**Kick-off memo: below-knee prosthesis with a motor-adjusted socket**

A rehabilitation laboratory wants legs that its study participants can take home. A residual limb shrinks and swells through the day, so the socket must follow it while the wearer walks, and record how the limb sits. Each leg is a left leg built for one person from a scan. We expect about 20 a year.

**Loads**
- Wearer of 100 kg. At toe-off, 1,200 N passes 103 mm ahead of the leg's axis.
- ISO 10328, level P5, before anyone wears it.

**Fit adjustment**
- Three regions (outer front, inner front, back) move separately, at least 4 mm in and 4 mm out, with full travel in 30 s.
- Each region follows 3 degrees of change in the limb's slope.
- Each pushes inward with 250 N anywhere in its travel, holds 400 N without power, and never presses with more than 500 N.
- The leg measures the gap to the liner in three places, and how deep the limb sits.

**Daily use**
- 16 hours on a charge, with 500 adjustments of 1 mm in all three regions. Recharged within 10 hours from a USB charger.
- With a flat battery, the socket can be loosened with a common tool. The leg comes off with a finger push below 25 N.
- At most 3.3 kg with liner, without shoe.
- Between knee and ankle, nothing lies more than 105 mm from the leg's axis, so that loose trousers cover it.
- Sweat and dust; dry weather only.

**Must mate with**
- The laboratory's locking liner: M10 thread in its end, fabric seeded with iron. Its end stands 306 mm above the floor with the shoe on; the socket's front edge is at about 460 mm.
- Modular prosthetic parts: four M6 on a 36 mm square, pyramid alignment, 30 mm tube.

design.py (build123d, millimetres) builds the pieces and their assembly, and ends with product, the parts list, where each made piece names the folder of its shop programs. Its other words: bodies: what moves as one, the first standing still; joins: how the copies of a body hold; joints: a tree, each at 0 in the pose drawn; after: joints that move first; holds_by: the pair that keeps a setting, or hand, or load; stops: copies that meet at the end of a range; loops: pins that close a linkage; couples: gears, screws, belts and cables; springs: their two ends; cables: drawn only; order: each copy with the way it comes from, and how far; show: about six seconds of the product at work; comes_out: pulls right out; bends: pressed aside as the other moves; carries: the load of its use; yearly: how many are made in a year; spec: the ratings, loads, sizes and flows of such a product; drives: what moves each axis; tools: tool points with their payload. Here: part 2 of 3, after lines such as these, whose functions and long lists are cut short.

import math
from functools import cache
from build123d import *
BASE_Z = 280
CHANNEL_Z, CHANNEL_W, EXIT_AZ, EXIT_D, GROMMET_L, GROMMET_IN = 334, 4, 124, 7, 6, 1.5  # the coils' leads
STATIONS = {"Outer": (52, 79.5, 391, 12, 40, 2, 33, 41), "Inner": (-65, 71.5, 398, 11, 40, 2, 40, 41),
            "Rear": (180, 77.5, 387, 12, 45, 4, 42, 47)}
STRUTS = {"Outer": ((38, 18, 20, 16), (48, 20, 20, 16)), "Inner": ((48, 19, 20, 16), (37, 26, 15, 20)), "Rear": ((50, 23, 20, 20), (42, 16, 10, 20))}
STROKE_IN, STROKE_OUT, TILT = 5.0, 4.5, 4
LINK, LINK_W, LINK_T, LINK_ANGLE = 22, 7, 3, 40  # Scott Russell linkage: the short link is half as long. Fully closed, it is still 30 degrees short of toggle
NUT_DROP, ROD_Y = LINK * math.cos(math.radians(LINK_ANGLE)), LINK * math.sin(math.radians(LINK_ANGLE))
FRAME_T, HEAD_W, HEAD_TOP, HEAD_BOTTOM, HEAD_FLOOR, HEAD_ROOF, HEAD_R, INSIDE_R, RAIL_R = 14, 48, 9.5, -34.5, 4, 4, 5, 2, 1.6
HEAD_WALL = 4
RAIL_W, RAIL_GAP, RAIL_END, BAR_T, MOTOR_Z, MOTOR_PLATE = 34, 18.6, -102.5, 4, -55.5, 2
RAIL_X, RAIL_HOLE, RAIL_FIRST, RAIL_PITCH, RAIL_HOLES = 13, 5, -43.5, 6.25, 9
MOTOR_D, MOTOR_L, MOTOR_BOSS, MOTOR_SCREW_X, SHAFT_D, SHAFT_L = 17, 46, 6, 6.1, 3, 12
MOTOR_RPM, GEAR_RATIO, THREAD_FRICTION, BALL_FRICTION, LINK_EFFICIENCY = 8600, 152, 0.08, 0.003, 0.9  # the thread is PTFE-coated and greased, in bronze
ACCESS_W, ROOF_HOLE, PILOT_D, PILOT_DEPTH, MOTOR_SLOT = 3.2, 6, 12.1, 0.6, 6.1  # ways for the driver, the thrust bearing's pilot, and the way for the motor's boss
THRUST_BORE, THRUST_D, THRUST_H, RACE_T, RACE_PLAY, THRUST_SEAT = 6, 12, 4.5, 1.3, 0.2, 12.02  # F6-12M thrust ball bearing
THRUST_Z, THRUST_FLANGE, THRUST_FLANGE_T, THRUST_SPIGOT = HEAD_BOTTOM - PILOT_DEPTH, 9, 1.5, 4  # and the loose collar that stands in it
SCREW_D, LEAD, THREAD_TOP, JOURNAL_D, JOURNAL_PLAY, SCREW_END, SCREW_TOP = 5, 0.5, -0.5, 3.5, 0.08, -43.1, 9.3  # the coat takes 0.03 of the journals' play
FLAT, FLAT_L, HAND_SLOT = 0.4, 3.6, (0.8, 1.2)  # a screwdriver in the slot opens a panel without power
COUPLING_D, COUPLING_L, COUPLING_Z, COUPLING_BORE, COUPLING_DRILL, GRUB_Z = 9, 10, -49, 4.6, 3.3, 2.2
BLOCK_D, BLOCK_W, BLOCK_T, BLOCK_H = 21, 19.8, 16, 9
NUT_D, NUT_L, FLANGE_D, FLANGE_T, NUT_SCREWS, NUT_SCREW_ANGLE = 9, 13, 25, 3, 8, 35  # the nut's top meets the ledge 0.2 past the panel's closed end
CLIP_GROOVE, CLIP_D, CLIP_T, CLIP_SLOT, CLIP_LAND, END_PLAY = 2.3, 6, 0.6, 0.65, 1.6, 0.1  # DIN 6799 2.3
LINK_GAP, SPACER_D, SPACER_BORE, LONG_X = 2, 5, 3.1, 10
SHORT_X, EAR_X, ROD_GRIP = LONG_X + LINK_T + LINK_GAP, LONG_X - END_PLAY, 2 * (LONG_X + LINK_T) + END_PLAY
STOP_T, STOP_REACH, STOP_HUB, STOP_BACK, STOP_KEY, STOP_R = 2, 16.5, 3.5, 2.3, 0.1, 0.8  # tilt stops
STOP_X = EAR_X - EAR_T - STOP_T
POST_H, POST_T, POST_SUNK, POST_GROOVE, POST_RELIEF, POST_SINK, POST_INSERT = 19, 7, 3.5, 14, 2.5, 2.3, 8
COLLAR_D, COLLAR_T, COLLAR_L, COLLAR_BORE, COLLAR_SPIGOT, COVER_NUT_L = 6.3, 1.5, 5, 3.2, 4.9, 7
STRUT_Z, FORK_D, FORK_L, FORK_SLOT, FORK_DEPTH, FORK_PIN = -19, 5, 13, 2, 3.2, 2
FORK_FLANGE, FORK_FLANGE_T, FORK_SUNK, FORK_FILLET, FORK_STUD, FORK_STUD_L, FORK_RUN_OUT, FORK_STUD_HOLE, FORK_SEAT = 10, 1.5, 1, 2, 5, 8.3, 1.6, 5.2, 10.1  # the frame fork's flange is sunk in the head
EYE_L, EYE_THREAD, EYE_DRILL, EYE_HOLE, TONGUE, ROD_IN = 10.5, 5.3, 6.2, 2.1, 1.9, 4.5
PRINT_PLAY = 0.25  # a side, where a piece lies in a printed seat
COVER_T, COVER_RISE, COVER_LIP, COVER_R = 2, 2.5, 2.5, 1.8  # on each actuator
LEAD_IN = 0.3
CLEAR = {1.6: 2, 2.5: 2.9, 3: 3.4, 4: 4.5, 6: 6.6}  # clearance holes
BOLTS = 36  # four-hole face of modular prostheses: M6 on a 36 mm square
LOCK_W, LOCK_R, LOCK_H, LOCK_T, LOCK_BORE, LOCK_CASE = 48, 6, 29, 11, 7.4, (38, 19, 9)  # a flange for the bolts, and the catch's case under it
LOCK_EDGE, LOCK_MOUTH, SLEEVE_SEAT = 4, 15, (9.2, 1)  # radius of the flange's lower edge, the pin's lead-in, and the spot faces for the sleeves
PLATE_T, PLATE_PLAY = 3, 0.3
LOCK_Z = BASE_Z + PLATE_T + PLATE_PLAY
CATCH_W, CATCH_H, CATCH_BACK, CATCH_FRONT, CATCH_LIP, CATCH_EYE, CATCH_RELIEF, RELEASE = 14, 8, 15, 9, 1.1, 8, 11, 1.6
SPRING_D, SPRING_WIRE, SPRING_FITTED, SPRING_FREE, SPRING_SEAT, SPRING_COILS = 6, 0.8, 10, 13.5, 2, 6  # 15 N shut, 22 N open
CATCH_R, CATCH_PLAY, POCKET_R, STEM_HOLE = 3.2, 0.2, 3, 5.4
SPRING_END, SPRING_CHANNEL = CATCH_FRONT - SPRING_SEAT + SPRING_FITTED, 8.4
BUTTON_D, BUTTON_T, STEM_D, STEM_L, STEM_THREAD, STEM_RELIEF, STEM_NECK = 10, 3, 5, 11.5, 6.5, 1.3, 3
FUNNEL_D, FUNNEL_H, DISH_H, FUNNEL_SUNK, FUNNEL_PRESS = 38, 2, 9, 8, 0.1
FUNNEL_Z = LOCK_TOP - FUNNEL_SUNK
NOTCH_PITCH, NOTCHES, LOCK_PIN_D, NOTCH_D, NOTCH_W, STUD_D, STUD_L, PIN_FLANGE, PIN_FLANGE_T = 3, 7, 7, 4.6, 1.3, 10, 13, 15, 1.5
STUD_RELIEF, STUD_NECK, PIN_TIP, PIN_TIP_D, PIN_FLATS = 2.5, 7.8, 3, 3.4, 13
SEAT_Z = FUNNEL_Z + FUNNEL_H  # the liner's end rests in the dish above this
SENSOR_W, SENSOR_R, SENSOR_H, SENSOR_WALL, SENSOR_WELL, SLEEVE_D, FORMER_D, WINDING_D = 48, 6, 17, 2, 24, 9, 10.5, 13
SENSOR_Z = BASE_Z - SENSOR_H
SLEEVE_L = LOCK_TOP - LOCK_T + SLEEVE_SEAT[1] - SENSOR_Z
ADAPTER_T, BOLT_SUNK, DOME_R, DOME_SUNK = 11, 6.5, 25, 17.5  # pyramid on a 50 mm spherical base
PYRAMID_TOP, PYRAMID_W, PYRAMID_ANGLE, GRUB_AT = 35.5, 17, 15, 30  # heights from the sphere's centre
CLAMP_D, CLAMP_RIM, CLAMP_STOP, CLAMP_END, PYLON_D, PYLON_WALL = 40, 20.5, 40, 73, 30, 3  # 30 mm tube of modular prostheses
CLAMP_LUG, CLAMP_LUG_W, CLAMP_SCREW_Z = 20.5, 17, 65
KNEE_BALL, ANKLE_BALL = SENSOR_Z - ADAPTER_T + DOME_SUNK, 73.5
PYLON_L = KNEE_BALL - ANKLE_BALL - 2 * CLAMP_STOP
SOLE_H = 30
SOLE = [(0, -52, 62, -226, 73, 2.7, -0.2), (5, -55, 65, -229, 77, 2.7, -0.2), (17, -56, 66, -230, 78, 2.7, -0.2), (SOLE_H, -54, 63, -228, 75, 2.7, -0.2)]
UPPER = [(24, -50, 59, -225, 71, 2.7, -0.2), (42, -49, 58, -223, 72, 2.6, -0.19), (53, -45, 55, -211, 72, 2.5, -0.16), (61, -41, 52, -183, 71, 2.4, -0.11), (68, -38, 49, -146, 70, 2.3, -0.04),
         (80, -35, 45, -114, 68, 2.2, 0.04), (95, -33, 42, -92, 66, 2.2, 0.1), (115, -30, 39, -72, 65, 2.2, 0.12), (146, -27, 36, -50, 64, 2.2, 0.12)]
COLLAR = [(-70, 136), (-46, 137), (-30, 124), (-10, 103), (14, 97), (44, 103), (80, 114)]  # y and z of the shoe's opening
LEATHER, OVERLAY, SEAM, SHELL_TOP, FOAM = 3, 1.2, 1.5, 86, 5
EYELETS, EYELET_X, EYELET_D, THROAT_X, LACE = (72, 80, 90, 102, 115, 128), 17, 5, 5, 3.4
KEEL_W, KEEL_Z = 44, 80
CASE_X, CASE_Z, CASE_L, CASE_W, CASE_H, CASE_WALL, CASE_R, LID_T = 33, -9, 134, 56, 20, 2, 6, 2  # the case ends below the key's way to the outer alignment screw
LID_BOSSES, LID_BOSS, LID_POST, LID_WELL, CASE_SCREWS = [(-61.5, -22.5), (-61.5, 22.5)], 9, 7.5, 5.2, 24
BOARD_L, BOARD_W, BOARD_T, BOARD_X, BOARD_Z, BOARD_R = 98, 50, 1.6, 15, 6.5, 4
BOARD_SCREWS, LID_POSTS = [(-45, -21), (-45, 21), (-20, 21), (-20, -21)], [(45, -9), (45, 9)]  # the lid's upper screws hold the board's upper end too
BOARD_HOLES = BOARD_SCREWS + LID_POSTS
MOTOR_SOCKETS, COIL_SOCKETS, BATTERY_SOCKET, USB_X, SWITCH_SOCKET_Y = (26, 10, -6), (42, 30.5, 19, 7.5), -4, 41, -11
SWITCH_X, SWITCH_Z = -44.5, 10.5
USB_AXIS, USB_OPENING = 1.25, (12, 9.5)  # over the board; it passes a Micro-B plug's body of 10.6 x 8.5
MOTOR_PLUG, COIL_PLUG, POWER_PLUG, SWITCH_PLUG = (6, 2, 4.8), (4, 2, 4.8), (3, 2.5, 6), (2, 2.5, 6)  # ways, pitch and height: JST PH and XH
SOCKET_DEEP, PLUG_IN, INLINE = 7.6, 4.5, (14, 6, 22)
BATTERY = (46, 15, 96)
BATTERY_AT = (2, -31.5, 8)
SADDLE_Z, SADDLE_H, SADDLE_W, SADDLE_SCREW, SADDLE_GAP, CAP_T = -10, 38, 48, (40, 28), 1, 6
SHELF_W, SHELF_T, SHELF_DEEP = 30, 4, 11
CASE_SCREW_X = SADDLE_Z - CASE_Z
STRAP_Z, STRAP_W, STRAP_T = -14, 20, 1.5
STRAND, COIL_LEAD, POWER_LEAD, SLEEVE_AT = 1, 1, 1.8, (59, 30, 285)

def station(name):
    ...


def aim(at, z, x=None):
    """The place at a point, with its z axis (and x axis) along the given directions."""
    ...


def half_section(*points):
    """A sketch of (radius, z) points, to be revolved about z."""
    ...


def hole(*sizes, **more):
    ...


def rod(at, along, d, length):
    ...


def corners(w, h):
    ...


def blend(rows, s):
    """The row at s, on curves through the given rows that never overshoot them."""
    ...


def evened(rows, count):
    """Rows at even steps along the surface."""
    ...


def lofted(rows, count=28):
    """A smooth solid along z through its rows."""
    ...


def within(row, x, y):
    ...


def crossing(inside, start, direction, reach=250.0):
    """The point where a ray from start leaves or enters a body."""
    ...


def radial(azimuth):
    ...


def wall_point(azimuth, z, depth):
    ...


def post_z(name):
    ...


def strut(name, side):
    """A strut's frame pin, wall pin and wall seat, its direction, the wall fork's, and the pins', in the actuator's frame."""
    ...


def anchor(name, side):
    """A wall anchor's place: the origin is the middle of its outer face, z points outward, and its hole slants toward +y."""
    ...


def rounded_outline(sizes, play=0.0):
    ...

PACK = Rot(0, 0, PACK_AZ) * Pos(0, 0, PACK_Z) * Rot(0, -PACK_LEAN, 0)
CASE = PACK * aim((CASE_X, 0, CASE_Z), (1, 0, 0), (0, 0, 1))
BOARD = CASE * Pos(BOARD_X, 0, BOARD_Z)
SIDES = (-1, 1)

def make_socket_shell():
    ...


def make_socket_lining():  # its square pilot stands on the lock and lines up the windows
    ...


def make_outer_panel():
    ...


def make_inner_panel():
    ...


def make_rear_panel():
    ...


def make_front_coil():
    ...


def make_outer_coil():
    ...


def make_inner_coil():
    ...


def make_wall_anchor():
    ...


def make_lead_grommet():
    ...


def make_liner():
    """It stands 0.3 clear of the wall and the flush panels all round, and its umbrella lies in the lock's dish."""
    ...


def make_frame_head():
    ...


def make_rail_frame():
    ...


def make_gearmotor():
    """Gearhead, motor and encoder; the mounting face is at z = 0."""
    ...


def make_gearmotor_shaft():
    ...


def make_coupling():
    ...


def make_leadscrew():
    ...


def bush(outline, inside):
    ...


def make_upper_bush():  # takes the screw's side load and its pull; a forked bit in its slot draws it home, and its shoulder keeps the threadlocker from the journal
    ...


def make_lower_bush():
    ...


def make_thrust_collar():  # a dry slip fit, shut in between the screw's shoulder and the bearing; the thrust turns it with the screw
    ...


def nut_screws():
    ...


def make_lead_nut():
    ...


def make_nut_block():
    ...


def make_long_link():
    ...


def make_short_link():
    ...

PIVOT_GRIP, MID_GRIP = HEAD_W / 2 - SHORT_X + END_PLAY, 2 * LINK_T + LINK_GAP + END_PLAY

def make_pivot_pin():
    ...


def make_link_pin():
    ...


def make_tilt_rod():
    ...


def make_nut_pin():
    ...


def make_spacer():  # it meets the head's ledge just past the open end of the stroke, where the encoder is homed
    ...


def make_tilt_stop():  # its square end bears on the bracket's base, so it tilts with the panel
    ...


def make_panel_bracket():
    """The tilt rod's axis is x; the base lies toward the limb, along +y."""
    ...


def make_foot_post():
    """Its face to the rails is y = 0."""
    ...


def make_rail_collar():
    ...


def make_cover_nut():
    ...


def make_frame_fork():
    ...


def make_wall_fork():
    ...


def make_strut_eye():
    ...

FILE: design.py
def make_actuator_cover():
    face, top, bottom = -FRAME_T / 2, HEAD_TOP + 0.3 + COVER_LIP, RAIL_END - 0.3 - COVER_LIP
    steps = [(HEAD_W / 2, top), (HEAD_W / 2, HEAD_BOTTOM - 2), (RAIL_W / 2, HEAD_BOTTOM - 2), (RAIL_W / 2, MOTOR_Z + 3.5), (RAIL_GAP / 2 + 0.2, MOTOR_Z + 3.5),
             (RAIL_GAP / 2 + 0.2, RAIL_END + 5), (RAIL_W / 2, RAIL_END + 5), (RAIL_W / 2, bottom)]
    with BuildPart() as part:
        with BuildSketch(Plane.XZ.offset(-face)) as outline:
            Polygon(*steps[::-1], *[(-x, z) for x, z in steps], align=None)
            fillet(outline.vertices(), 2)
        extrude(amount=COVER_RISE + COVER_T)
        fillet(part.faces().sort_by(Axis.Y)[0].edges(), COVER_R)
        with BuildSketch(Plane.XZ.offset(-face)):  # room for the nut and the motor
            with Locations((0, (HEAD_TOP + HEAD_BOTTOM) / 2)):
                RectangleRounded(HEAD_W - 2 * HEAD_WALL, HEAD_TOP - HEAD_BOTTOM - 2 * HEAD_FLOOR, INSIDE_R)
            with Locations((0, (HEAD_BOTTOM + RAIL_END) / 2 + 4)):
                RectangleRounded(MOTOR_D - 2, HEAD_BOTTOM - RAIL_END + 8, INSIDE_R)
        extrude(amount=COVER_RISE, mode=Mode.SUBTRACT)
        with BuildSketch(Plane.XZ.offset(-face)):  # lips over the head and under the rails
            with Locations((0, top - COVER_LIP / 2)):
                RectangleRounded(HEAD_W - 1, COVER_LIP, 1)
            with Locations(*[(side * RAIL_X, bottom + COVER_LIP / 2) for side in SIDES]):
                RectangleRounded(RAIL_W - 2 * RAIL_X - 1, COVER_LIP, 1)
        extrude(amount=-FRAME_T)
        hole((0, 0, top), (0, 0, -1), ROOF_HOLE, COVER_LIP)  # over the leadscrew's slot
        for side in SIDES:
            hole((side * RAIL_X, face - COVER_RISE - COVER_T, RAIL_FIRST), (0, 1, 0), 3.4, COVER_RISE + COVER_T, 1.7)
    return part.part


# ================================================================ lock and pin sensor
def make_lock_body():
    with BuildPart() as part:
        extrude(Pos(0, 0, LOCK_H) * rounded_outline((LOCK_W, LOCK_W, LOCK_R)), amount=-LOCK_T)
        fillet(part.faces().sort_by(Axis.Z)[0].edges(), LOCK_EDGE)
        chamfer(part.faces().sort_by(Axis.Z)[-1].edges(), 0.5)
        extrude(rounded_outline(LOCK_CASE), amount=LOCK_H - LOCK_T)
        chamfer(part.faces().sort_by(Axis.Z)[0].edges(), 0.5)
        with BuildSketch():  # the catch's pocket, whose ends are its stops, and the spring's channel
            with Locations(((CATCH_FRONT + RELEASE - CATCH_BACK) / 2, 0)):
                RectangleRounded(CATCH_BACK + CATCH_FRONT + RELEASE, CATCH_W + CATCH_PLAY, POCKET_R)
            with Locations((SPRING_END / 2, 0)):
                RectangleRounded(SPRING_END, SPRING_CHANNEL, RAIL_R)
        extrude(amount=CATCH_H + CATCH_PLAY, mode=Mode.SUBTRACT)
        hole((0, 0, LOCK_H), (0, 0, -1), FUNNEL_D, FUNNEL_SUNK, 0.5)
        hole((0, 0, LOCK_H - FUNNEL_SUNK), (0, 0, -1), LOCK_BORE, LOCK_H - FUNNEL_SUNK - CATCH_H, (LOCK_MOUTH - LOCK_BORE) / 2)
        hole((-LOCK_CASE[0] / 2, 0, (CATCH_H + CATCH_PLAY) / 2), (1, 0, 0), STEM_HOLE, LOCK_CASE[0] / 2 - CATCH_BACK + 3, LEAD_IN)
        for x, y in corners(BOLTS, BOLTS):
            hole((x, y, 0), (0, 0, 1), 6, LOCK_H)
            hole((x, y, LOCK_H - LOCK_T), (0, 0, 1), *SLEEVE_SEAT)
    return part.part


def make_lock_catch():
    with BuildPart() as part:
        with BuildSketch():
            with Locations(((CATCH_FRONT - CATCH_BACK) / 2, 0)):
                RectangleRounded(CATCH_BACK + CATCH_FRONT, CATCH_W, CATCH_R)
        extrude(amount=CATCH_H)
        hole((-RELEASE, 0, CATCH_H), (0, 0, -1), CATCH_EYE, CATCH_LIP)
        hole((-RELEASE, 0, 0), (0, 0, 1), CATCH_RELIEF, CATCH_H - CATCH_LIP)
        hole((CATCH_FRONT, 0, CATCH_H / 2), (-1, 0, 0), SPRING_D + 0.5, SPRING_SEAT)
        hole((-CATCH_BACK, 0, CATCH_H / 2), (1, 0, 0), 4, CATCH_BACK - RELEASE - CATCH_RELIEF / 2 + 1)
    return part.part


def make_catch_plate():  # the catch slides on it
    with BuildPart() as part:
        extrude(rounded_outline(LOCK_CASE), amount=PLATE_T)
        hole((0, 0, 0), (0, 0, 1), CATCH_EYE, PLATE_T)
    return part.part


def button_outline():
    """From the thread's tip; the shoulder that bears on the catch is at z = 0."""
    r, stem = BUTTON_D / 2, STEM_D / 2
    return [(1.5, -STEM_THREAD), (2, 0.5 - STEM_THREAD), (2, 0), (stem, 0), (stem, STEM_L), (r - 0.5, STEM_L), (r, STEM_L + 0.5), (r, STEM_L + BUTTON_T - 1), (r - 1, STEM_L + BUTTON_T)]


def make_release_button():
    with BuildPart() as part:
        revolve(half_section((0, -STEM_THREAD), *button_outline(), (0, STEM_L + BUTTON_T)), Axis.Z)
        revolve(half_section((STEM_NECK / 2, 0), (STEM_D, 0), (STEM_D, -STEM_RELIEF), (STEM_NECK / 2, -STEM_RELIEF)), Axis.Z, mode=Mode.SUBTRACT)
    return part.part


def make_lock_spring():
    with BuildPart() as part:
        Cylinder(SPRING_D / 2, SPRING_FITTED, align=(Align.CENTER, Align.CENTER, Align.MIN))
        hole((0, 0, 0), (0, 0, 1), SPRING_D - 2 * SPRING_WIRE, SPRING_FITTED)
    return part.part


def funnel_outlines():
    """The outside from the bottom upward, and the mouth from the top downward."""
    r, well, rim = (FUNNEL_D + FUNNEL_PRESS) / 2, PIN_FLANGE / 2 + 0.5, FUNNEL_H + DISH_H
    return [(r - 0.5, 0), (r, 0.5), (r, rim)], [(FUNNEL_D / 2 - 0.4, rim), (well + 0.2, FUNNEL_H), (well, 0)]


def make_lock_funnel():  # dished out to its rim, so that the pin slides into the lock wherever it lands
    outside, mouth = funnel_outlines()
    with BuildPart() as part:
        revolve(half_section(*outside, *mouth), Axis.Z)
    return part.part


def notch_floors():
    """The z of each notch's square flank, under the liner's end; the second is the one that is caught."""
    caught = LOCK_Z + CATCH_H - CATCH_LIP - 0.1 - SEAT_Z
    return [caught + (1 - k) * NOTCH_PITCH for k in range(NOTCHES)]


def make_locking_pin():
    r, core = LOCK_PIN_D / 2, NOTCH_D / 2
    outline = [(0, STUD_L), (STUD_D / 2 - 1, STUD_L), (STUD_D / 2, STUD_L - 1), (STUD_D / 2, STUD_RELIEF), (STUD_NECK / 2, STUD_RELIEF), (STUD_NECK / 2, 0), (PIN_FLANGE / 2, 0), (PIN_FLANGE / 2, -PIN_FLANGE_T), (r, -PIN_FLANGE_T)]
    for z in notch_floors():  # each ring has a 45 degree lead-in below and a square catch face above
        outline += [(r, z + NOTCH_W + r - core), (core, z + NOTCH_W), (core, z), (r, z)]
    with BuildPart() as part:
        revolve(half_section(*outline, (r, z - 1), (PIN_TIP_D / 2, z - PIN_TIP), (0, z - PIN_TIP)), Axis.Z)
        Box(PIN_FLANGE + 2, PIN_FLATS, 200, mode=Mode.INTERSECT)  # spanner flats
    return part.part


def make_sensor_housing():
    with BuildPart() as part:
        with BuildSketch():
            RectangleRounded(SENSOR_W, SENSOR_W, SENSOR_R)
        extrude(amount=SENSOR_H)
        with BuildSketch(Plane.XY.offset(SENSOR_WALL)):  # the well that is potted, round the coil's former; the socket stands on the rest
            Circle(SENSOR_WELL / 2)
            Circle(FORMER_D / 2, mode=Mode.SUBTRACT)
        extrude(amount=SENSOR_H, mode=Mode.SUBTRACT)
        hole((0, 0, SENSOR_H), (0, 0, -1), CATCH_EYE, SENSOR_H, LEAD_IN)
        for x, y in corners(BOLTS, BOLTS):
            hole((x, y, SENSOR_H), (0, 0, -1), SLEEVE_D + 2 * PRINT_PLAY, SENSOR_H)
        hole((0, SENSOR_W / 2, SENSOR_H - 2), (0, -1, 0), 2.5, (SENSOR_W - SENSOR_WELL) / 2 + 1)
    return part.part


def make_sensor_sleeve():  # takes the bolt's squeeze off the nylon
    r, length, c = SLEEVE_D / 2, SLEEVE_L, LEAD_IN
    with BuildPart() as part:
        revolve(half_section((CLEAR[6] / 2, 0), (r - c, 0), (r, c), (r, length - c), (r - c, length), (CLEAR[6] / 2, length)), Axis.Z)
    return part.part


def make_pin_coil():
    with BuildPart() as part:
        revolve(half_section((FORMER_D / 2, SENSOR_WALL), (WINDING_D / 2, SENSOR_WALL), (WINDING_D / 2, SENSOR_H - 2), (FORMER_D / 2, SENSOR_H - 2)), Axis.Z)
    return part.part


def make_potting():
    with BuildPart() as part:
        with BuildSketch(Plane.XY.offset(SENSOR_WALL)):
            Circle(SENSOR_WELL / 2 - 0.05)
            Circle(WINDING_D / 2 + 0.02, mode=Mode.SUBTRACT)
        extrude(amount=SENSOR_H - SENSOR_WALL - 0.5)
    return part.part


# ================================================================ pylon
def pyramid():
    """The standard male pyramid on its dome; the sphere's centre is the origin."""
    narrow = PYRAMID_W - 2 * (PYRAMID_TOP - DOME_R + 2) * math.tan(math.radians(PYRAMID_ANGLE))
    with BuildPart(mode=Mode.PRIVATE) as part:
        Sphere(DOME_R)
        split(bisect_by=Plane.XY.offset(DOME_SUNK), keep=Keep.TOP)
        for z, w in ((DOME_R - 2, narrow), (PYRAMID_TOP, PYRAMID_W)):
            with BuildSketch(Plane.XY.offset(z)):
                RectangleRounded(w, w, 2)
        loft()
    return part.part


def make_pyramid_adapter():
    with BuildPart() as part:
        with BuildSketch(Plane.XY.offset(DOME_SUNK)):
            RectangleRounded(SENSOR_W, SENSOR_W, SENSOR_R)
        extrude(amount=-ADAPTER_T)
        chamfer(part.faces().filter_by(Plane.XY).edges(), 0.4)
        add(pyramid())
        for x, y in corners(BOLTS, BOLTS):
            hole((x, y, DOME_SUNK), (0, 0, -1), 6.6, ADAPTER_T)
            hole((x, y, DOME_SUNK), (0, 0, -1), 10.4, BOLT_SUNK)
    return part.part


def grubs():
    """Where each alignment screw's tip bears on the pyramid, and the way out along the screw."""
    half, a = PYRAMID_W / 2 - (PYRAMID_TOP - GRUB_AT) * math.tan(math.radians(PYRAMID_ANGLE)), math.radians(PYRAMID_ANGLE)
    return [(radial(k * 90) * half + Vector(0, 0, GRUB_AT), radial(k * 90) * math.cos(a) - Vector(0, 0, math.sin(a))) for k in range(4)]


def make_tube_clamp():
    r, tube = CLAMP_D / 2, PYLON_D / 2
    with BuildPart() as part:
        revolve(half_section((12.5, CLAMP_RIM), (r - 2, CLAMP_RIM), (r, CLAMP_RIM + 2), (r, CLAMP_STOP - 4), (tube + 2.5, CLAMP_STOP + 4), (tube + 2.5, CLAMP_END), (tube + 0.6, CLAMP_END),
                             (tube + 0.01, CLAMP_END - 0.6), (tube + 0.01, CLAMP_STOP), (12.5, CLAMP_STOP)), Axis.Z)
        with BuildSketch(Plane.YZ):
            with Locations((CLAMP_LUG - 2, CLAMP_SCREW_Z)):
                SlotOverall(16, 12)
            with Locations((0, CLAMP_SCREW_Z)):
                Rectangle(2 * tube + 1, 14, mode=Mode.SUBTRACT)
        extrude(amount=CLAMP_LUG_W / 2, both=True)
        Sphere(DOME_R + 0.01, mode=Mode.SUBTRACT)
        with Locations((0, r, CLAMP_END)):
            Box(1.5, 2 * r, 2 * (CLAMP_END - CLAMP_STOP - 6), mode=Mode.SUBTRACT)
        hole((-CLAMP_LUG_W / 2, CLAMP_LUG, CLAMP_SCREW_Z), (1, 0, 0), 5.4, CLAMP_LUG_W / 2)
        hole((0, CLAMP_LUG, CLAMP_SCREW_Z), (1, 0, 0), 5, CLAMP_LUG_W / 2)
        for tip, out in grubs():
            hole(tip, out, 8, r)
    return part.part


def make_pylon():
    r, bore = PYLON_D / 2, PYLON_D / 2 - PYLON_WALL
    with BuildPart() as part:
        revolve(half_section((bore, 0), (r - 0.5, 0), (r, 0.5), (r, PYLON_L - 0.5), (r - 0.5, PYLON_L), (bore, PYLON_L)), Axis.Z)
    return part.part


# ================================================================ foot and shoe
@cache
def last(inset, top=200, bottom=0):
    """The shoe's upper, or a body so far inside it."""
    body = lofted([(z - inset * 0.8, x0 + inset, x1 - inset, y0 + inset, y1 - inset, n, egg) for z, x0, x1, y0, y1, n, egg in evened(UPPER, 26)])
    return body & Solid.make_box(300, 500, top - bottom, Plane((-150, -300, bottom)))


def make_foot_pyramid():
    with BuildPart() as part:
        with BuildSketch(Plane.XY.offset(DOME_SUNK)):
            Circle(KEEL_W / 2)
        extrude(amount=KEEL_Z - ANKLE_BALL - DOME_SUNK)
        add(pyramid())
    return part.part


def make_foot_keel():  # a forefoot spring and a heel spring
    floor = SOLE_H + FOAM
    with BuildPart() as part:
        with BuildSketch(Plane.YZ):
            with BuildLine():
                top = Spline((-24, KEEL_Z), (-65, 65), (-115, floor + 9), (-180, floor + 3), tangents=((-1, 0), (-1, 0)))
                under = Spline((-100, floor + 5), (-62, 58), (-24, KEEL_Z - 7), tangents=((1, 0.2), (1, 0)))
                heel = Spline((-100, floor + 5), (-30, floor + 11), (50, floor + 4), tangents=((1, -0.02), (1, 0)))
                base = Spline((44, floor), (-30, floor + 6), (-110, floor), tangents=((-1, 0), (-1, 0)))
                Polyline(top @ 1, (-180, floor), base @ 1)
                Polyline(base @ 0, (50, floor), heel @ 1)
                Polyline(under @ 1, (24, KEEL_Z - 7), (24, KEEL_Z), top @ 0)
            make_face()
        extrude(amount=KEEL_W / 2, both=True)
        with Locations((0, -180, floor)):  # split toe
            Box(3, 120, 30, mode=Mode.SUBTRACT)
    return part.part


def make_foot_shell():
    with BuildPart() as part:
        add(last(LEATHER + 0.4, SHELL_TOP, SOLE_H))
        add(last(LEATHER + 0.4 + FOAM, bottom=SOLE_H + FOAM), mode=Mode.SUBTRACT)
    return part.part


def make_shoe_sole():
    with BuildPart() as part:
        add(lofted(evened(SOLE, 8)))
        with BuildSketch(Plane.YZ):  # toe spring, arch, heel bevel and flex grooves
            with BuildLine():
                toe = Spline((-140, 0), (-195, 5), (-240, 19), tangents=((-1, 0), (-1, 0.5)))
                Polyline(toe @ 1, (-240, -5), (-140, -5), toe @ 0)
            make_face()
            Polygon((52, 0), (52, -5), (85, -5), (85, 8), align=None)
            Polygon((-62, -1), (-8, -1), (-14, 5), (-50, 5), align=None)
            with Locations(*[(y, 0) for y in (-130, -110, -90, 12, 34)]):
                Circle(2.5)
        extrude(amount=80, both=True, mode=Mode.SUBTRACT)
    return part.part


def instep(x, z, above):
    row = lambda p: blend(UPPER, p.Z)
    return crossing(lambda p: within(row(p), p.X, p.Y), (THROAT_X + x, 0, z), (0, -1, 0)) + Vector(x / 60, -0.6, 0.75) * above


def make_shoe_upper():
    with BuildPart(mode=Mode.PRIVATE) as overlays:  # mudguard, eyestays, quarters and heel counter stand proud of the vamp
        with BuildSketch():
            Rectangle(200, 600)
            with Locations((THROAT_X, -164)):
                RectangleRounded(82, 76, 33, mode=Mode.SUBTRACT)
            with Locations((THROAT_X, -70)):
                RectangleRounded(2 * EYELET_X - 10, 96, 9, mode=Mode.SUBTRACT)
        extrude(amount=160)
        with BuildSketch(Plane.XY.offset(SOLE_H + 9)):  # the seam over the toe bumper and round the heel
            Rectangle(200, 600)
        extrude(amount=SEAM, mode=Mode.SUBTRACT)
        with BuildSketch(Plane.YZ):
            for y in (-86, -42):
                Polygon((y - 12, 40), (y + 10, 40), (y + 46, 80), (y + 30, 88), align=None)
            Polygon((6, 40), (22, 40), (62, 88), (50, 90), align=None)
        extrude(amount=80, both=True, mode=Mode.SUBTRACT)
    with BuildPart() as part:
        add(last(0, bottom=SOLE_H))
        add(last(-OVERLAY, bottom=SOLE_H) & overlays.part)
        with BuildSketch(Plane.YZ):
            with BuildLine():
                edge = Spline(*COLLAR)
                Polyline(edge @ 1, (COLLAR[-1][0], 170), (COLLAR[0][0], 170), edge @ 0)
            make_face()
        extrude(amount=80, both=True, mode=Mode.SUBTRACT)
        add(last(LEATHER), mode=Mode.SUBTRACT)
        for x, z in [(side * EYELET_X, z) for side in SIDES for z in EYELETS]:
            hole(instep(x, z, 4), instep(x, z, 0) - instep(x, z, 4), EYELET_D, 10)
    return part.part


# ================================================================ electronics
def make_case():
    """x runs up the leg, y toward the front, z outward."""
    wall, deck = CASE_WALL, BOARD_Z + BOARD_T
    with BuildPart() as part:
        with BuildSketch():
            RectangleRounded(CASE_L, CASE_W, CASE_R)
        extrude(amount=CASE_H)
        fillet(part.faces().sort_by(Axis.Z)[0].edges(), 1.5)
        with BuildSketch(Plane.XY.offset(wall)):
            RectangleRounded(CASE_L - 2 * wall, CASE_W - 2 * wall, CASE_R - wall)
            with Locations(*LID_BOSSES):
                Circle(LID_BOSS / 2, mode=Mode.SUBTRACT)
        extrude(amount=CASE_H, mode=Mode.SUBTRACT)
        for x, y in BOARD_HOLES:
            add(rod((BOARD_X + x, y, wall), (0, 0, 1), 6.5, BOARD_Z - wall))
            hole((BOARD_X + x, y, BOARD_Z), (0, 0, -1), 3.5, 5)
        for x, y in LID_BOSSES:
            hole((x, y, CASE_H), (0, 0, -1), 3.5, 7)
        for side in SIDES:
            hole((CASE_SCREW_X + side * CASE_SCREWS / 2, 0, 0), (0, 0, 1), 3.4, wall)
        # Openings for the plugs, the USB socket and the switch
        for edge, low, high, middle, height in ((1, MOTOR_SOCKETS[-1] - 8, MOTOR_SOCKETS[0] + 8, 2.3, 8), (-1, BATTERY_SOCKET - 6, COIL_SOCKETS[0] + 6, 2.8, 9),
                                                (1, USB_X - USB_OPENING[0] / 2, USB_X + USB_OPENING[0] / 2, USB_AXIS, USB_OPENING[1])):
            with BuildSketch(Plane.XZ.offset(-edge * CASE_W / 2)):
                with Locations((BOARD_X + (low + high) / 2, deck + middle)):
                    RectangleRounded(high - low, height, 1)
            extrude(amount=edge * (wall + 1), mode=Mode.SUBTRACT)  # clear through the rounded corner too
        with Locations((SWITCH_X, CASE_W / 2, SWITCH_Z)):
            Box(19.2, 2 * wall + 1, 12.9, mode=Mode.SUBTRACT)
    return part.part


def make_case_lid():
    rib, drop = CASE_L - 2 * CASE_WALL - LID_BOSS - 1, CASE_H - BOARD_Z - BOARD_T
    with BuildPart() as part:
        with BuildSketch():
            RectangleRounded(CASE_L, CASE_W, CASE_R)
        extrude(amount=LID_T)
        fillet(part.faces().sort_by(Axis.Z)[-1].edges(), 1.5)
        with BuildSketch():  # a rib that pilots it in the case
            with Locations((LID_BOSS / 2, 0)):
                RectangleRounded(rib, CASE_W - 2 * CASE_WALL - 0.5, CASE_R - CASE_WALL)
                RectangleRounded(rib - 3, CASE_W - 2 * CASE_WALL - 3.5, CASE_R - CASE_WALL - 1.5, mode=Mode.SUBTRACT)
        extrude(amount=-1.5)
        for x, y in LID_POSTS:  # hollow posts that stand on the board
            add(rod((BOARD_X + x, y, 0), (0, 0, -1), LID_POST, drop))
            hole((BOARD_X + x, y, LID_T), (0, 0, -1), LID_WELL, drop, LEAD_IN)
        with Locations(*LID_BOSSES, *[(BOARD_X + x, y) for x, y in LID_POSTS]):
            Hole(CLEAR[2.5] / 2)
    return part.part


def make_board():
    with BuildPart() as part:
        with BuildSketch():
            RectangleRounded(BOARD_L, BOARD_W, BOARD_R)
            with Locations(*BOARD_HOLES):
                Circle(1.35, mode=Mode.SUBTRACT)
        extrude(amount=BOARD_T)
    return part.part


def pylon_bore():
    return PACK.inverse() * rod((0, 0, 100), (0, 0, 1), PYLON_D, 140)


def make_saddle():  # grips the pylon and carries case and battery
    front, bottom = BATTERY_AT[1] + BATTERY[1] / 2, BATTERY_AT[2] - BATTERY[2] / 2
    with BuildPart() as part:
        with BuildSketch(Plane.XY.offset(SADDLE_Z)) as outline:
            Polygon((-SADDLE_W / 2, front), (CASE_X, front), (CASE_X, 14), (SADDLE_W / 2 + 1, 14), (SADDLE_W / 2 + 1, -SADDLE_GAP / 2), (-SADDLE_W / 2, -SADDLE_GAP / 2), align=None)
            fillet(outline.vertices().group_by(Axis.Y)[0], 3)
        extrude(amount=SADDLE_H / 2, both=True)
        with BuildSketch(Plane.YZ.offset(BATTERY_AT[0])) as shelf:  # the battery stands on a shelf
            Polygon((front + SHELF_T, SADDLE_Z), (front, SADDLE_Z), (front, bottom), (front - SHELF_DEEP, bottom), (front - SHELF_DEEP, bottom - SHELF_T), (front + SHELF_T, bottom - SHELF_T), align=None)
            fillet(shelf.vertices().group_by(Axis.Y)[0], 1.5)
        extrude(amount=SHELF_W / 2, both=True)
        add(pylon_bore(), mode=Mode.SUBTRACT)
        for x, z in corners(*SADDLE_SCREW):
            hole((x, -SADDLE_GAP / 2, SADDLE_Z + z), (0, -1, 0), 4, 7.5)
        for side in SIDES:
            hole((CASE_X, 0, SADDLE_Z + side * CASE_SCREWS / 2), (-1, 0, 0), 4, 6)
    return part.part


def make_saddle_cap():
    with BuildPart() as part:
        with BuildSketch(Plane.XY.offset(SADDLE_Z)):
            Circle(PYLON_D / 2 + 4)
            Rectangle(SADDLE_W, SADDLE_GAP + 2 * CAP_T)
            Rectangle(2 * SADDLE_W, SADDLE_W, align=(Align.CENTER, Align.MAX), mode=Mode.SUBTRACT)
            Rectangle(2 * SADDLE_W, SADDLE_GAP, mode=Mode.SUBTRACT)
        extrude(amount=SADDLE_H / 2, both=True)
        add(pylon_bore(), mode=Mode.SUBTRACT)
        for x, z in corners(*SADDLE_SCREW):
            hole((x, 0, SADDLE_Z + z), (0, 1, 0), 3.4, SADDLE_GAP / 2 + CAP_T)
            hole((x, SADDLE_GAP / 2 + CAP_T, SADDLE_Z + z), (0, 1, 0), 6.2, 10)
    return part.part


def make_battery():
    with BuildPart() as part:
        Box(*BATTERY)
        fillet(part.edges(), 3)
    return part.part


def make_strap():
    x, y = BATTERY_AT[0] - BATTERY[0] / 2 + 3, BATTERY_AT[1] - BATTERY[1] / 2 + 3
    case_x, case_y = CASE_X + CASE_H + LID_T - 1.5, CASE_W / 2 - 1.5
    posts = [((x, y), 3), ((x + BATTERY[0] - 6, y), 3), ((case_x, -case_y), 1.5), ((case_x, case_y), 1.5), ((CASE_X + 1.5, case_y), 1.5), ((0, 0), PYLON_D / 2 + 4),
             ((1 - SADDLE_W / 2, CAP_T + 2), 2.2), ((3 - SADDLE_W / 2, BATTERY_AT[1] + BATTERY[1] / 2 + 3), 3)]
    with BuildPart() as part:
        for grow, mode in ((STRAP_T, Mode.ADD), (0.05, Mode.SUBTRACT)):
            extrude(Pos(0, 0, STRAP_Z) * belt_outline([(c, r + grow) for c, r in posts]), amount=STRAP_W / 2, both=True, mode=mode)
    return part.part


def belt_outline(posts):
    """The face inside a band that is drawn tight round circles, given counterclockwise."""
    runs = []
    for (a, ra), (b, rb) in zip(posts, posts[1:] + posts[:1]):
        a, b = Vector(a), Vector(b)
        out = (b - a).normalized().rotate(Axis.Z, -math.degrees(math.acos((ra - rb) / (b - a).length)))
        runs.append((a + out * ra, b + out * rb))
    arcs = [Edge.make_tangent_arc(q, q - p, after[0]) for (p, q), after in zip(runs, runs[1:] + runs[:1])]
    return Face(Wire([edge for run, arc in zip(runs, arcs) for edge in (Edge.make_line(*run), arc)]))

def socket_shroud(pins, pitch, height):
    """A side-entry board socket with its mouth at y = 0, facing -y, and a keyway in its roof."""
    wide = (pins - 1) * pitch + 2 * pitch
    with BuildPart() as part:
        Box(wide, SOCKET_DEEP, height, align=(Align.CENTER, Align.MIN, Align.MIN))
        with Locations((0, 0, height / 2)):
            Box(wide - 1, 2 * PLUG_IN, height - 1, mode=Mode.SUBTRACT)
        with Locations((0, 0, height)):
            Box(2.2, 2 * PLUG_IN - 2, 1.2, mode=Mode.SUBTRACT)
    return part.part


def plug(pins, pitch, height):
    wide = (pins - 1) * pitch + 2 * pitch
    with BuildPart() as part:
        with Locations((0, 0, height / 2)):
            Box(wide - 0.98, 2 * PLUG_IN, height - 0.98)
        with Locations((0, -PLUG_IN + 0.5, height / 2)):
            Box(wide, 1, height - 0.4)
        with Locations((0, 0, height - 0.5)):
            Box(2, 2 * PLUG_IN - 2.4, 0.8)
    return part.part


def make_motor_socket():
    return socket_shroud(*MOTOR_PLUG)


def make_coil_socket():
    return socket_shroud(*COIL_PLUG)


def make_power_socket():
    return socket_shroud(*POWER_PLUG)


def make_switch_socket():
    return socket_shroud(*SWITCH_PLUG)


def make_motor_plug():
    return plug(*MOTOR_PLUG)


def make_coil_plug():
    return plug(*COIL_PLUG)


def make_power_plug():
    return plug(*POWER_PLUG)


def make_switch_plug():
    return plug(*SWITCH_PLUG)


def make_inline_connector():
    """A mated six-way plug and socket; the leads run along z."""
    with BuildPart() as part:
        Box(*INLINE)
        with Locations((0, 0, INLINE[2] / 2 - 4)):
            Box(INLINE[0] + 1, INLINE[1] + 1, 1)
        with Locations((0, -INLINE[1] / 2, 0)):
            Box(4, 3, INLINE[2] / 2)
    return part.part


def make_lead_sleeve():
    with BuildPart() as part:
        Cylinder(4, 20)
        Hole(1.7)
    return part.part


def make_battery_connector():
    with BuildPart() as part:
        with BuildSketch():
            SlotOverall(10.2, 5.2)
        extrude(amount=10, both=True)
        with Locations((0, 0, 2)):
            Box(12, 6, 0.5, mode=Mode.SUBTRACT)
            Box(8, 4, 0.5)
    return part.part


def make_rocker_switch():
    with BuildPart() as part:
        Box(21, 15, 2, align=(Align.CENTER, Align.CENTER, Align.MIN))
        Box(19, 12.7, 11, align=(Align.CENTER, Align.CENTER, Align.MAX))
        with Locations((-3.5, 0, -11), (3.5, 0, -11)):
            Box(0.8, 4.8, 6.1, align=(Align.CENTER, Align.CENTER, Align.MAX))
        with BuildSketch(Plane.XZ):
            Polygon((-8.3, 2), (8.3, 2), (8.3, 5.1), (0, 3.1), (-8.3, 3.1), align=None)
        extrude(amount=5, both=True)
    return part.part


# ================================================================ standard parts
def hex_socket(z, key, depth):
    with BuildSketch(Plane.XY.offset(z)) as sketch:
        RegularPolygon(key / 2, 6, major_radius=False)
    extrude(sketch.sketch, amount=-depth, mode=Mode.SUBTRACT)


def shank(d, length):
    c = min(0.12 * d, 0.6)
    return (d / 2, c - length), (d / 2 - c, -length), (0, -length)


def make_cap_screw(d, length):
    head, key = {1.6: (3, 1.5), 3: (5.5, 2.5), 5: (8.5, 4), 6: (10, 5)}[d]
    with BuildPart() as part:
        revolve(half_section((0, d), (head / 2 - 0.08 * d, d), (head / 2, 0.9 * d), (head / 2, 0), (d / 2, 0), *shank(d, length)), Axis.Z)
        hex_socket(d, key, 0.55 * d)
    return part.part


def make_button_screw(d, length):
    head, high, key = {2.5: (4.7, 1.4, 1.5), 3: (5.7, 1.65, 2)}[d]
    with BuildPart() as part:
        with BuildSketch(Plane.XZ):
            with BuildLine():
                Polyline((head / 2, 0.15 * high), (head / 2, 0), (d / 2, 0), *shank(d, length), (0, high), (0.21 * head, high))
                RadiusArc((0.21 * head, high), (head / 2, 0.15 * high), 0.55 * head)
            make_face()
        revolve(axis=Axis.Z)
        hex_socket(high, key, 0.65 * high)
    return part.part


def make_countersunk_screw(d, length):
    with BuildPart() as part:
        revolve(half_section((0, 0), (1.12 * d, 0), (d / 2, -0.62 * d), *shank(d, length)), Axis.Z)
        hex_socket(0, {3: 2, 4: 2.5}[d], 0.44 * d)
    return part.part


def make_set_screw(d, length):
    with BuildPart() as part:
        revolve(half_section((0, 0), (d / 2, 0), *shank(d, length)), Axis.Z)
        hex_socket(0, {2.5: 1.3, 8: 4}[d], 0.39 * min(length, 2 * d))
    return part.part


def make_threaded_rod(length):
    with BuildPart() as part:
        revolve(half_section((0, 0), (1.5, 0), *shank(3, length)), Axis.Z)
    return part.part


def make_spring_pin():
    """A slotted pin as fitted, closed up and still pressing on its hole."""
    with BuildPart() as part:
        Cylinder(FORK_PIN / 2 + 0.02, FORK_D, align=(Align.CENTER, Align.CENTER, Align.MIN))
        chamfer(part.edges().filter_by(GeomType.CIRCLE), 0.2)
        hole((0, 0, 0), (0, 0, 1), FORK_PIN - 0.8, FORK_D)
    return part.part


def make_fork_nut():
    """M5."""
    with BuildPart() as part:
        with BuildSketch():
            RegularPolygon(4, 6, major_radius=False)
        extrude(amount=4.7)
        revolve(half_section((0, 0), (3.9, 0), (4.7, 0.5), (4.7, 4.2), (3.9, 4.7), (0, 4.7)), Axis.Z, mode=Mode.INTERSECT)
        hole((0, 0, 0), (0, 0, 1), FORK_STUD, 4.7)
    return part.part


def make_insert(d, length):
    with BuildPart() as part:
        revolve(half_section((d / 2, 0), (d / 2 + 0.5, 0), (d / 2 + 0.5, -length), (d / 2, -length)), Axis.Z)
    return part.part


def make_e_clip():
    """It is open toward +x."""
    with BuildPart() as part:
        with BuildSketch():
            Circle(CLIP_D / 2)
            Circle(CLIP_GROOVE / 2, mode=Mode.SUBTRACT)
            Polygon((0, -0.97), (1, -0.97), (3.2, -1.2), (3.2, 1.2), (1, 0.97), (0, 0.97), align=None, mode=Mode.SUBTRACT)
        extrude(amount=CLIP_T)
    return part.part


def make_thrust_bearing():
    """The housing washer with the caged balls."""
    bore_r, r, top = (THRUST_BORE + RACE_PLAY) / 2, THRUST_D / 2, THRUST_H - RACE_T
    with BuildPart() as part:
        revolve(half_section((bore_r, 0), (r, 0), (r, RACE_T), (r - 0.5, RACE_T), (r - 0.5, top), (bore_r + 0.4, top), (bore_r + 0.4, RACE_T), (bore_r, RACE_T)), Axis.Z)
    return part.part


def make_shaft_washer():
    return bush([((THRUST_D - RACE_PLAY) / 2, z) for z in (THRUST_H - RACE_T, THRUST_H)], THRUST_BORE)


# ================================================================ places
FRAMES = [station(name) for name in STATIONS]
X, Y, Z = Vector(1, 0, 0), Vector(0, 1, 0), Vector(0, 0, 1)
NUT_AT, MID_AT, ROD_AT = Vector(0, 0, -NUT_DROP), Vector(0, ROD_Y / 2, -NUT_DROP / 2), Vector(0, ROD_Y, 0)
FLANGE_Z = -NUT_DROP - BLOCK_H / 2
UPPER_CLAMP, LOWER_CLAMP = aim((0, 0, KNEE_BALL), -Z, -Y), Pos(0, 0, ANKLE_BALL)  # the upper clamp's screw is reached from behind, the lower one's from the inner side
CATCH = Pos(0, 0, LOCK_Z + CATCH_PLAY / 2)
GROMMET = aim(wall_point(EXIT_AZ, CHANNEL_Z, 0) - radial(EXIT_AZ) * GROMMET_IN, radial(EXIT_AZ), Z)
STRUT_LINES = [(station(name), side, *strut(name, side)) for name in STATIONS for side in SIDES]
ROD_LENGTHS = [STRUTS[name][side > 0][3] for name in STATIONS for side in SIDES]
POSTS = [station(name) * Pos(0, FRAME_T / 2, post_z(name)) for name in STATIONS]
RAIL_SCREWS = [post * aim((x, -FRAME_T, z), -Y) for post in POSTS for x, z in corners(2 * RAIL_X, 2 * RAIL_PITCH)]


def board_edge(x, edge):
    return BOARD * Pos(x, edge * BOARD_W / 2, BOARD_T) * Rot(0, 0, 90 + 90 * edge)


MOTOR_PORTS, COIL_PORTS = [board_edge(x, 1) for x in MOTOR_SOCKETS], [board_edge(x, -1) for x in COIL_SOCKETS]
POWER_PORT, SWITCH_PORT = board_edge(BATTERY_SOCKET, -1), BOARD * Pos(-BOARD_L / 2, SWITCH_SOCKET_Y, BOARD_T) * Rot(0, 0, -90)
SWITCH = CASE * aim((SWITCH_X, CASE_W / 2, SWITCH_Z), Y, X)
BATTERY_FRONT = BATTERY_AT[1] - BATTERY[1] / 2
INLINES = [PACK * Pos(x, BATTERY_FRONT - INLINE[1] / 2 - off, z) * Rot(0, turn, 0) for x, off, z, turn in ((17, 3, -10, 50), (-7, 3, 13, 0), (11, 3, 21, 0))]
BATTERY_PLUG = PACK * Pos(BATTERY_AT[0] - BATTERY[0] / 2 - 6, BATTERY_AT[1] + 2, 18) * Rot(0, 0, 90)


def each(places, piece):
    """A copy at each of these places in each of the three actuators."""
    return [frame * place * piece for frame in FRAMES for place in places]


if __name__ == "__main__":
    clip, eye, spring_pin = make_e_clip(), make_strut_eye(), make_spring_pin()
    frame_fork, wall_fork, wall_anchor = make_frame_fork(), make_wall_fork(), make_wall_anchor()
    m3_insert, small_insert, small_screw, m3_button = make_insert(3, 5), make_insert(2.5, 4), make_button_screw(2.5, 6), make_button_screw(3, 10)
    grub, clamp, collar_piece, rail_screw = make_set_screw(8, 12), make_tube_clamp(), make_rail_collar(), make_cap_screw(3, 20)
    post, post_anchor, post_screw, cover_nut, cover_screw = make_foot_post(), make_insert(4, POST_INSERT), make_countersunk_screw(4, 12), make_cover_nut(), make_countersunk_screw(3, 16)
    rods = {length: make_threaded_rod(length) for length in set(ROD_LENGTHS)}
    sleeve, bolt, clamp_screw, saddle_screw, lid_screw = make_sensor_sleeve(), make_cap_screw(6, 55), make_cap_screw(5, 16), make_cap_screw(3, 12), make_button_screw(2.5, 8)
    motor_socket, coil_socket, motor_plug, coil_plug, inline = make_motor_socket(), make_coil_socket(), make_motor_plug(), make_coil_plug(), make_inline_connector()
    assembly = Compound(children=[
        Location() * make_socket_shell(),  # Socket shell-1
        Location() * make_socket_lining(),  # Socket lining-1
        Location() * make_front_coil(),  # Front coil-1
        Location() * make_outer_coil(),  # Outer coil-1
        Location() * make_inner_coil(),  # Inner coil-1
        Location() * make_outer_panel(),  # Outer panel-1
        Location() * make_inner_panel(),  # Inner panel-1
        Location() * make_rear_panel(),  # Rear panel-1
        Location() * make_liner(),  # Liner-1
        Pos(0, 0, SEAT_Z + 0.1) * make_locking_pin(),  # Locking pin-1
        *[p * aim(Y * POST_T, -Y) * post_anchor for p in POSTS],  # Post anchor
        *[p * post for p in POSTS],  # Foot post
        *[p * aim(Y * (POST_RELIEF + 0.07), -Y) * post_screw for p in POSTS],  # Post screw
        *each([Location()], make_frame_head()),  # Frame head
        *each([Location()], make_rail_frame()),  # Rail frame
        *each([Pos(side * RAIL_X, 0, HEAD_BOTTOM + HEAD_FLOOR) for side in SIDES], m3_button),  # Frame screw
        *each([Pos(0, 0, MOTOR_Z)], make_gearmotor()),  # Gearmotor
        *each([Pos(0, 0, MOTOR_Z)], make_gearmotor_shaft()),  # Gearmotor shaft
        *each([Pos(side * MOTOR_SCREW_X, 0, MOTOR_Z + MOTOR_PLATE) for side in SIDES], make_cap_screw(1.6, 5)),  # Motor screw
        *each([Pos(0, 0, COUPLING_Z)], make_coupling()),  # Coupling
        *each([aim((0, FLAT - d / 2 - 3, COUPLING_Z + z), -Y) for d, z in ((SHAFT_D, GRUB_Z), (JOURNAL_D, COUPLING_L - GRUB_Z))], make_set_screw(2.5, 3)),  # Coupling screw
        *each([Location()], make_leadscrew()),  # Leadscrew
        *each([Location()], make_upper_bush()),  # Upper bush
        *each([Pos(0, 0, THRUST_Z)], make_lower_bush()),  # Lower bush
        *each([Pos(0, 0, THRUST_Z)], make_thrust_bearing()),  # Thrust bearing
        *each([Pos(0, 0, THRUST_Z)], make_shaft_washer()),  # Shaft washer
        *each([Pos(0, 0, THRUST_Z + THRUST_H)], make_thrust_collar()),  # Thrust collar
        *each([Pos(0, 0, FLANGE_Z)], make_lead_nut()),  # Lead nut
        *each([Pos(NUT_AT)], make_nut_block()),  # Nut block
        *each([aim((x, y, FLANGE_Z - FLANGE_T), -Z) for x, y in nut_screws()], make_button_screw(2.5, 8)),  # Nut screw
        *each([aim(NUT_AT + X * side * (LONG_X + LINK_T + END_PLAY), X * side) for side in SIDES], make_nut_pin()),  # Nut pin
        *each([aim(NUT_AT + X * side * (LONG_X + LINK_T), X * -side, ROD_AT - NUT_AT) for side in SIDES], make_long_link()),  # Long link
        *each([aim(X * side * (SHORT_X + LINK_T), X * -side, MID_AT) for side in SIDES], make_short_link()),  # Short link
        *each([aim(X * side * HEAD_W / 2, X * side) for side in SIDES], make_pivot_pin()),  # Pivot pin
        *each([aim(MID_AT + X * side * LONG_X, X * -side) for side in SIDES], make_link_pin()),  # Link pin
        *each([aim(ROD_AT - X * (LONG_X + LINK_T), -X)], make_tilt_rod()),  # Tilt rod
        *each([aim(ROD_AT, X)], make_spacer()),  # Spacer
        *each([aim(ROD_AT + X * x, X, Y) for x in (-STOP_X - STOP_T, STOP_X)], make_tilt_stop()),  # Tilt stop
        *each([aim(X * side * (HEAD_W / 2 - PIVOT_GRIP), X * -side, Y) for side in SIDES] + [aim(MID_AT + X * side * (LONG_X + MID_GRIP), X * side, Y) for side in SIDES] + [aim(ROD_AT + X * (ROD_GRIP - LONG_X - LINK_T), X, Z)], clip),  # E-clip
        *each([Pos(ROD_AT)], make_panel_bracket()),  # Panel bracket
        *[p * collar_piece for p in RAIL_SCREWS],  # Rail collar
        *[p * Pos(0, 0, COLLAR_T) * rail_screw for p in RAIL_SCREWS],  # Rail screw
        *[frame * aim(low, X * side, pins) * frame_fork for frame, side, low, high, seat, along, out, pins in STRUT_LINES],  # Frame fork
        *[frame * aim(high, -out, pins) * wall_fork for frame, side, low, high, seat, along, out, pins in STRUT_LINES],  # Wall fork
        *each([aim((side * (HEAD_W / 2 - HEAD_WALL), 0, STRUT_Z), X * -side, Y) for side in SIDES], make_fork_nut()),  # Fork nut
        *[anchor(name, side) * wall_anchor for name in STATIONS for side in SIDES],  # Wall anchor
        *[frame * aim(at, toward, pins) * eye for frame, side, low, high, seat, along, out, pins in STRUT_LINES for at, toward in ((low, -along), (high, along))],  # Strut eye
        *[frame * aim(low + along * (EYE_L - ROD_IN), -along) * rods[16] for (frame, _, low, _, _, along, *_), length in zip(STRUT_LINES, ROD_LENGTHS) if length == 16],  # Short strut rod
        *[frame * aim(low + along * (EYE_L - ROD_IN), -along) * rods[20] for (frame, _, low, _, _, along, *_), length in zip(STRUT_LINES, ROD_LENGTHS) if length == 20],  # Long strut rod
        *[frame * aim(at - pins * FORK_D / 2, pins) * spring_pin for frame, side, low, high, seat, along, out, pins in STRUT_LINES for at in (low, high)],  # Knuckle pin
        *each([Location()], make_actuator_cover()),  # Actuator cover
        *each([aim((side * RAIL_X, FRAME_T / 2, RAIL_FIRST), Y) for side in SIDES], cover_nut),  # Cover nut
        *each([aim((side * RAIL_X, -FRAME_T / 2 - COVER_RISE - COVER_T + 0.04, RAIL_FIRST), -Y) for side in SIDES], cover_screw),  # Cover screw
        Pos(0, 0, LOCK_Z) * make_lock_body(),  # Lock body-1
        CATCH * make_lock_catch(),  # Lock catch-1
        CATCH * aim((CATCH_FRONT - SPRING_SEAT, 0, CATCH_H / 2), X) * make_lock_spring(),  # Lock spring-1
        CATCH * aim((-CATCH_BACK, 0, CATCH_H / 2), -X) * make_release_button(),  # Release button-1
        Pos(0, 0, FUNNEL_Z) * make_lock_funnel(),  # Lock funnel-1
        Pos(0, 0, BASE_Z) * make_catch_plate(),  # Catch plate-1
        Pos(0, 0, SENSOR_Z) * make_sensor_housing(),  # Sensor housing-1
        *[Pos(x, y, SENSOR_Z) * sleeve for x, y in corners(BOLTS, BOLTS)],  # Sensor sleeve
        Pos(0, 0, SENSOR_Z) * make_pin_coil(),  # Pin coil-1
        Pos(0, 0, SENSOR_Z) * make_potting(),  # Potting-1
        UPPER_CLAMP * make_pyramid_adapter(),  # Pyramid adapter-1
        *[UPPER_CLAMP * Pos(x, y, DOME_SUNK - BOLT_SUNK) * bolt for x, y in corners(BOLTS, BOLTS)],  # Socket bolt
        UPPER_CLAMP * clamp,  # Socket clamp-1
        LOWER_CLAMP * clamp,  # Ankle clamp-1
        *[p * aim(tip + out * 12, out) * grub for p in (UPPER_CLAMP, LOWER_CLAMP) for tip, out in grubs()],  # Alignment screw
        *[p * aim((-CLAMP_LUG_W / 2, CLAMP_LUG, CLAMP_SCREW_Z), -X) * clamp_screw for p in (UPPER_CLAMP, LOWER_CLAMP)],  # Clamp screw
        Pos(0, 0, ANKLE_BALL + CLAMP_STOP) * make_pylon(),  # Pylon-1
        LOWER_CLAMP * make_foot_pyramid(),  # Foot pyramid-1
        Location() * make_foot_keel(),  # Foot keel-1
        Location() * make_foot_shell(),  # Foot shell-1
        Location() * make_shoe_sole(),  # Shoe sole-1
        Location() * make_shoe_upper(),  # Shoe upper-1
        PACK * make_saddle(),  # Saddle-1
        PACK * make_saddle_cap(),  # Saddle cap-1
        *[PACK * aim((x, -SADDLE_GAP / 2, SADDLE_Z + z), Y) * m3_insert for x, z in corners(*SADDLE_SCREW)],  # Saddle insert
        *[CASE * aim((CASE_SCREW_X + side * CASE_SCREWS / 2, 0, 0), Z) * m3_insert for side in SIDES],  # Saddle insert
        *[PACK * aim((x, SADDLE_GAP / 2 + CAP_T, SADDLE_Z + z), Y) * saddle_screw for x, z in corners(*SADDLE_SCREW)],  # Saddle screw
        CASE * make_case(),  # Case-1
        *[CASE * Pos(CASE_SCREW_X + side * CASE_SCREWS / 2, 0, CASE_WALL) * make_button_screw(3, 6) for side in SIDES],  # Case screw
        *[BOARD * Pos(x, y, 0) * small_insert for x, y in BOARD_HOLES],  # Case insert
        *[CASE * Pos(x, y, CASE_H) * small_insert for x, y in LID_BOSSES],  # Case insert
        BOARD * make_board(),  # Board-1
        *[BOARD * Pos(x, y, BOARD_T) * small_screw for x, y in BOARD_SCREWS],  # Board screw
        *[p * motor_socket for p in MOTOR_PORTS],  # Motor socket
        *[p * coil_socket for p in COIL_PORTS],  # Coil socket
        POWER_PORT * make_power_socket(),  # Power socket-1
        SWITCH_PORT * make_switch_socket(),  # Switch socket-1
        *[p * motor_plug for p in MOTOR_PORTS],  # Motor plug
        *[p * coil_plug for p in COIL_PORTS],  # Coil plug
        POWER_PORT * make_power_plug(),  # Power plug-1
        SWITCH_PORT * make_switch_plug(),  # Switch plug-1
        SWITCH * make_rocker_switch(),  # Stop switch-1
        CASE * Pos(0, 0, CASE_H) * make_case_lid(),  # Case lid-1
        *[CASE * Pos(x, y, CASE_H + LID_T) * lid_screw for x, y in LID_BOSSES],  # Lid screw
        *[BOARD * Pos(x, y, BOARD_T + LID_T) * lid_screw for x, y in LID_POSTS],  # Lid screw
        PACK * Pos(BATTERY_AT) * make_battery(),  # Battery-1
        PACK * make_strap(),  # Strap-1
        *[p * inline for p in INLINES],  # Inline connector
        BATTERY_PLUG * make_battery_connector(),  # Battery connector-1
        GROMMET * make_lead_grommet(),  # Lead grommet-1
        Pos(SLEEVE_AT) * make_lead_sleeve(),  # Lead sleeve-1
    ])


# ================================================================ product
def made(name, material, finish, **more):
    return {name: {"folder": name.lower().replace(" ", "_"), "material": material, "finish": finish, **more}}


def bought(name, what, finish=None, **more):
    return {name: {"bought": what, **({"finish": finish} if finish else {}), **more}}


def thread(male, d, pitch, start, end):
    return {"male": male, "d": d, "pitch": pitch, "from": tuple(start), "to": tuple(end)}


def copies(name, *numbers):
    return [f"{name}-{n}" for n in numbers]


def put(names, toward=None, travel=30, **more):
    return {"put": [names] if isinstance(names, str) else names, **({"from": tuple(toward), "travel": travel} if toward is not None else {}), **more}


def group(name, *steps):
    return {"group": name, "steps": list(steps)}


def thrust(torque):
    """Newtons on a panel for this torque in N m at the gearhead, fully out, where the linkage is weakest."""
    flank, reach = SCREW_D / 2 - 0.325 * LEAD, ROD_Y - STROKE_OUT
    arm = flank * math.tan(math.atan(LEAD / (2 * math.pi * flank)) + math.atan(THREAD_FRICTION / math.cos(math.radians(30)))) + BALL_FRICTION * (THRUST_BORE + THRUST_D) / 4
    return 1000 * torque / arm * LINK_EFFICIENCY * reach / math.sqrt(LINK ** 2 - reach ** 2) // 10 * 10


bodies, joints, stops, loops, couples, drives, joins, fit_actuators = {"socket": ["Socket shell-1"]}, [], [], [], [], [], [], []
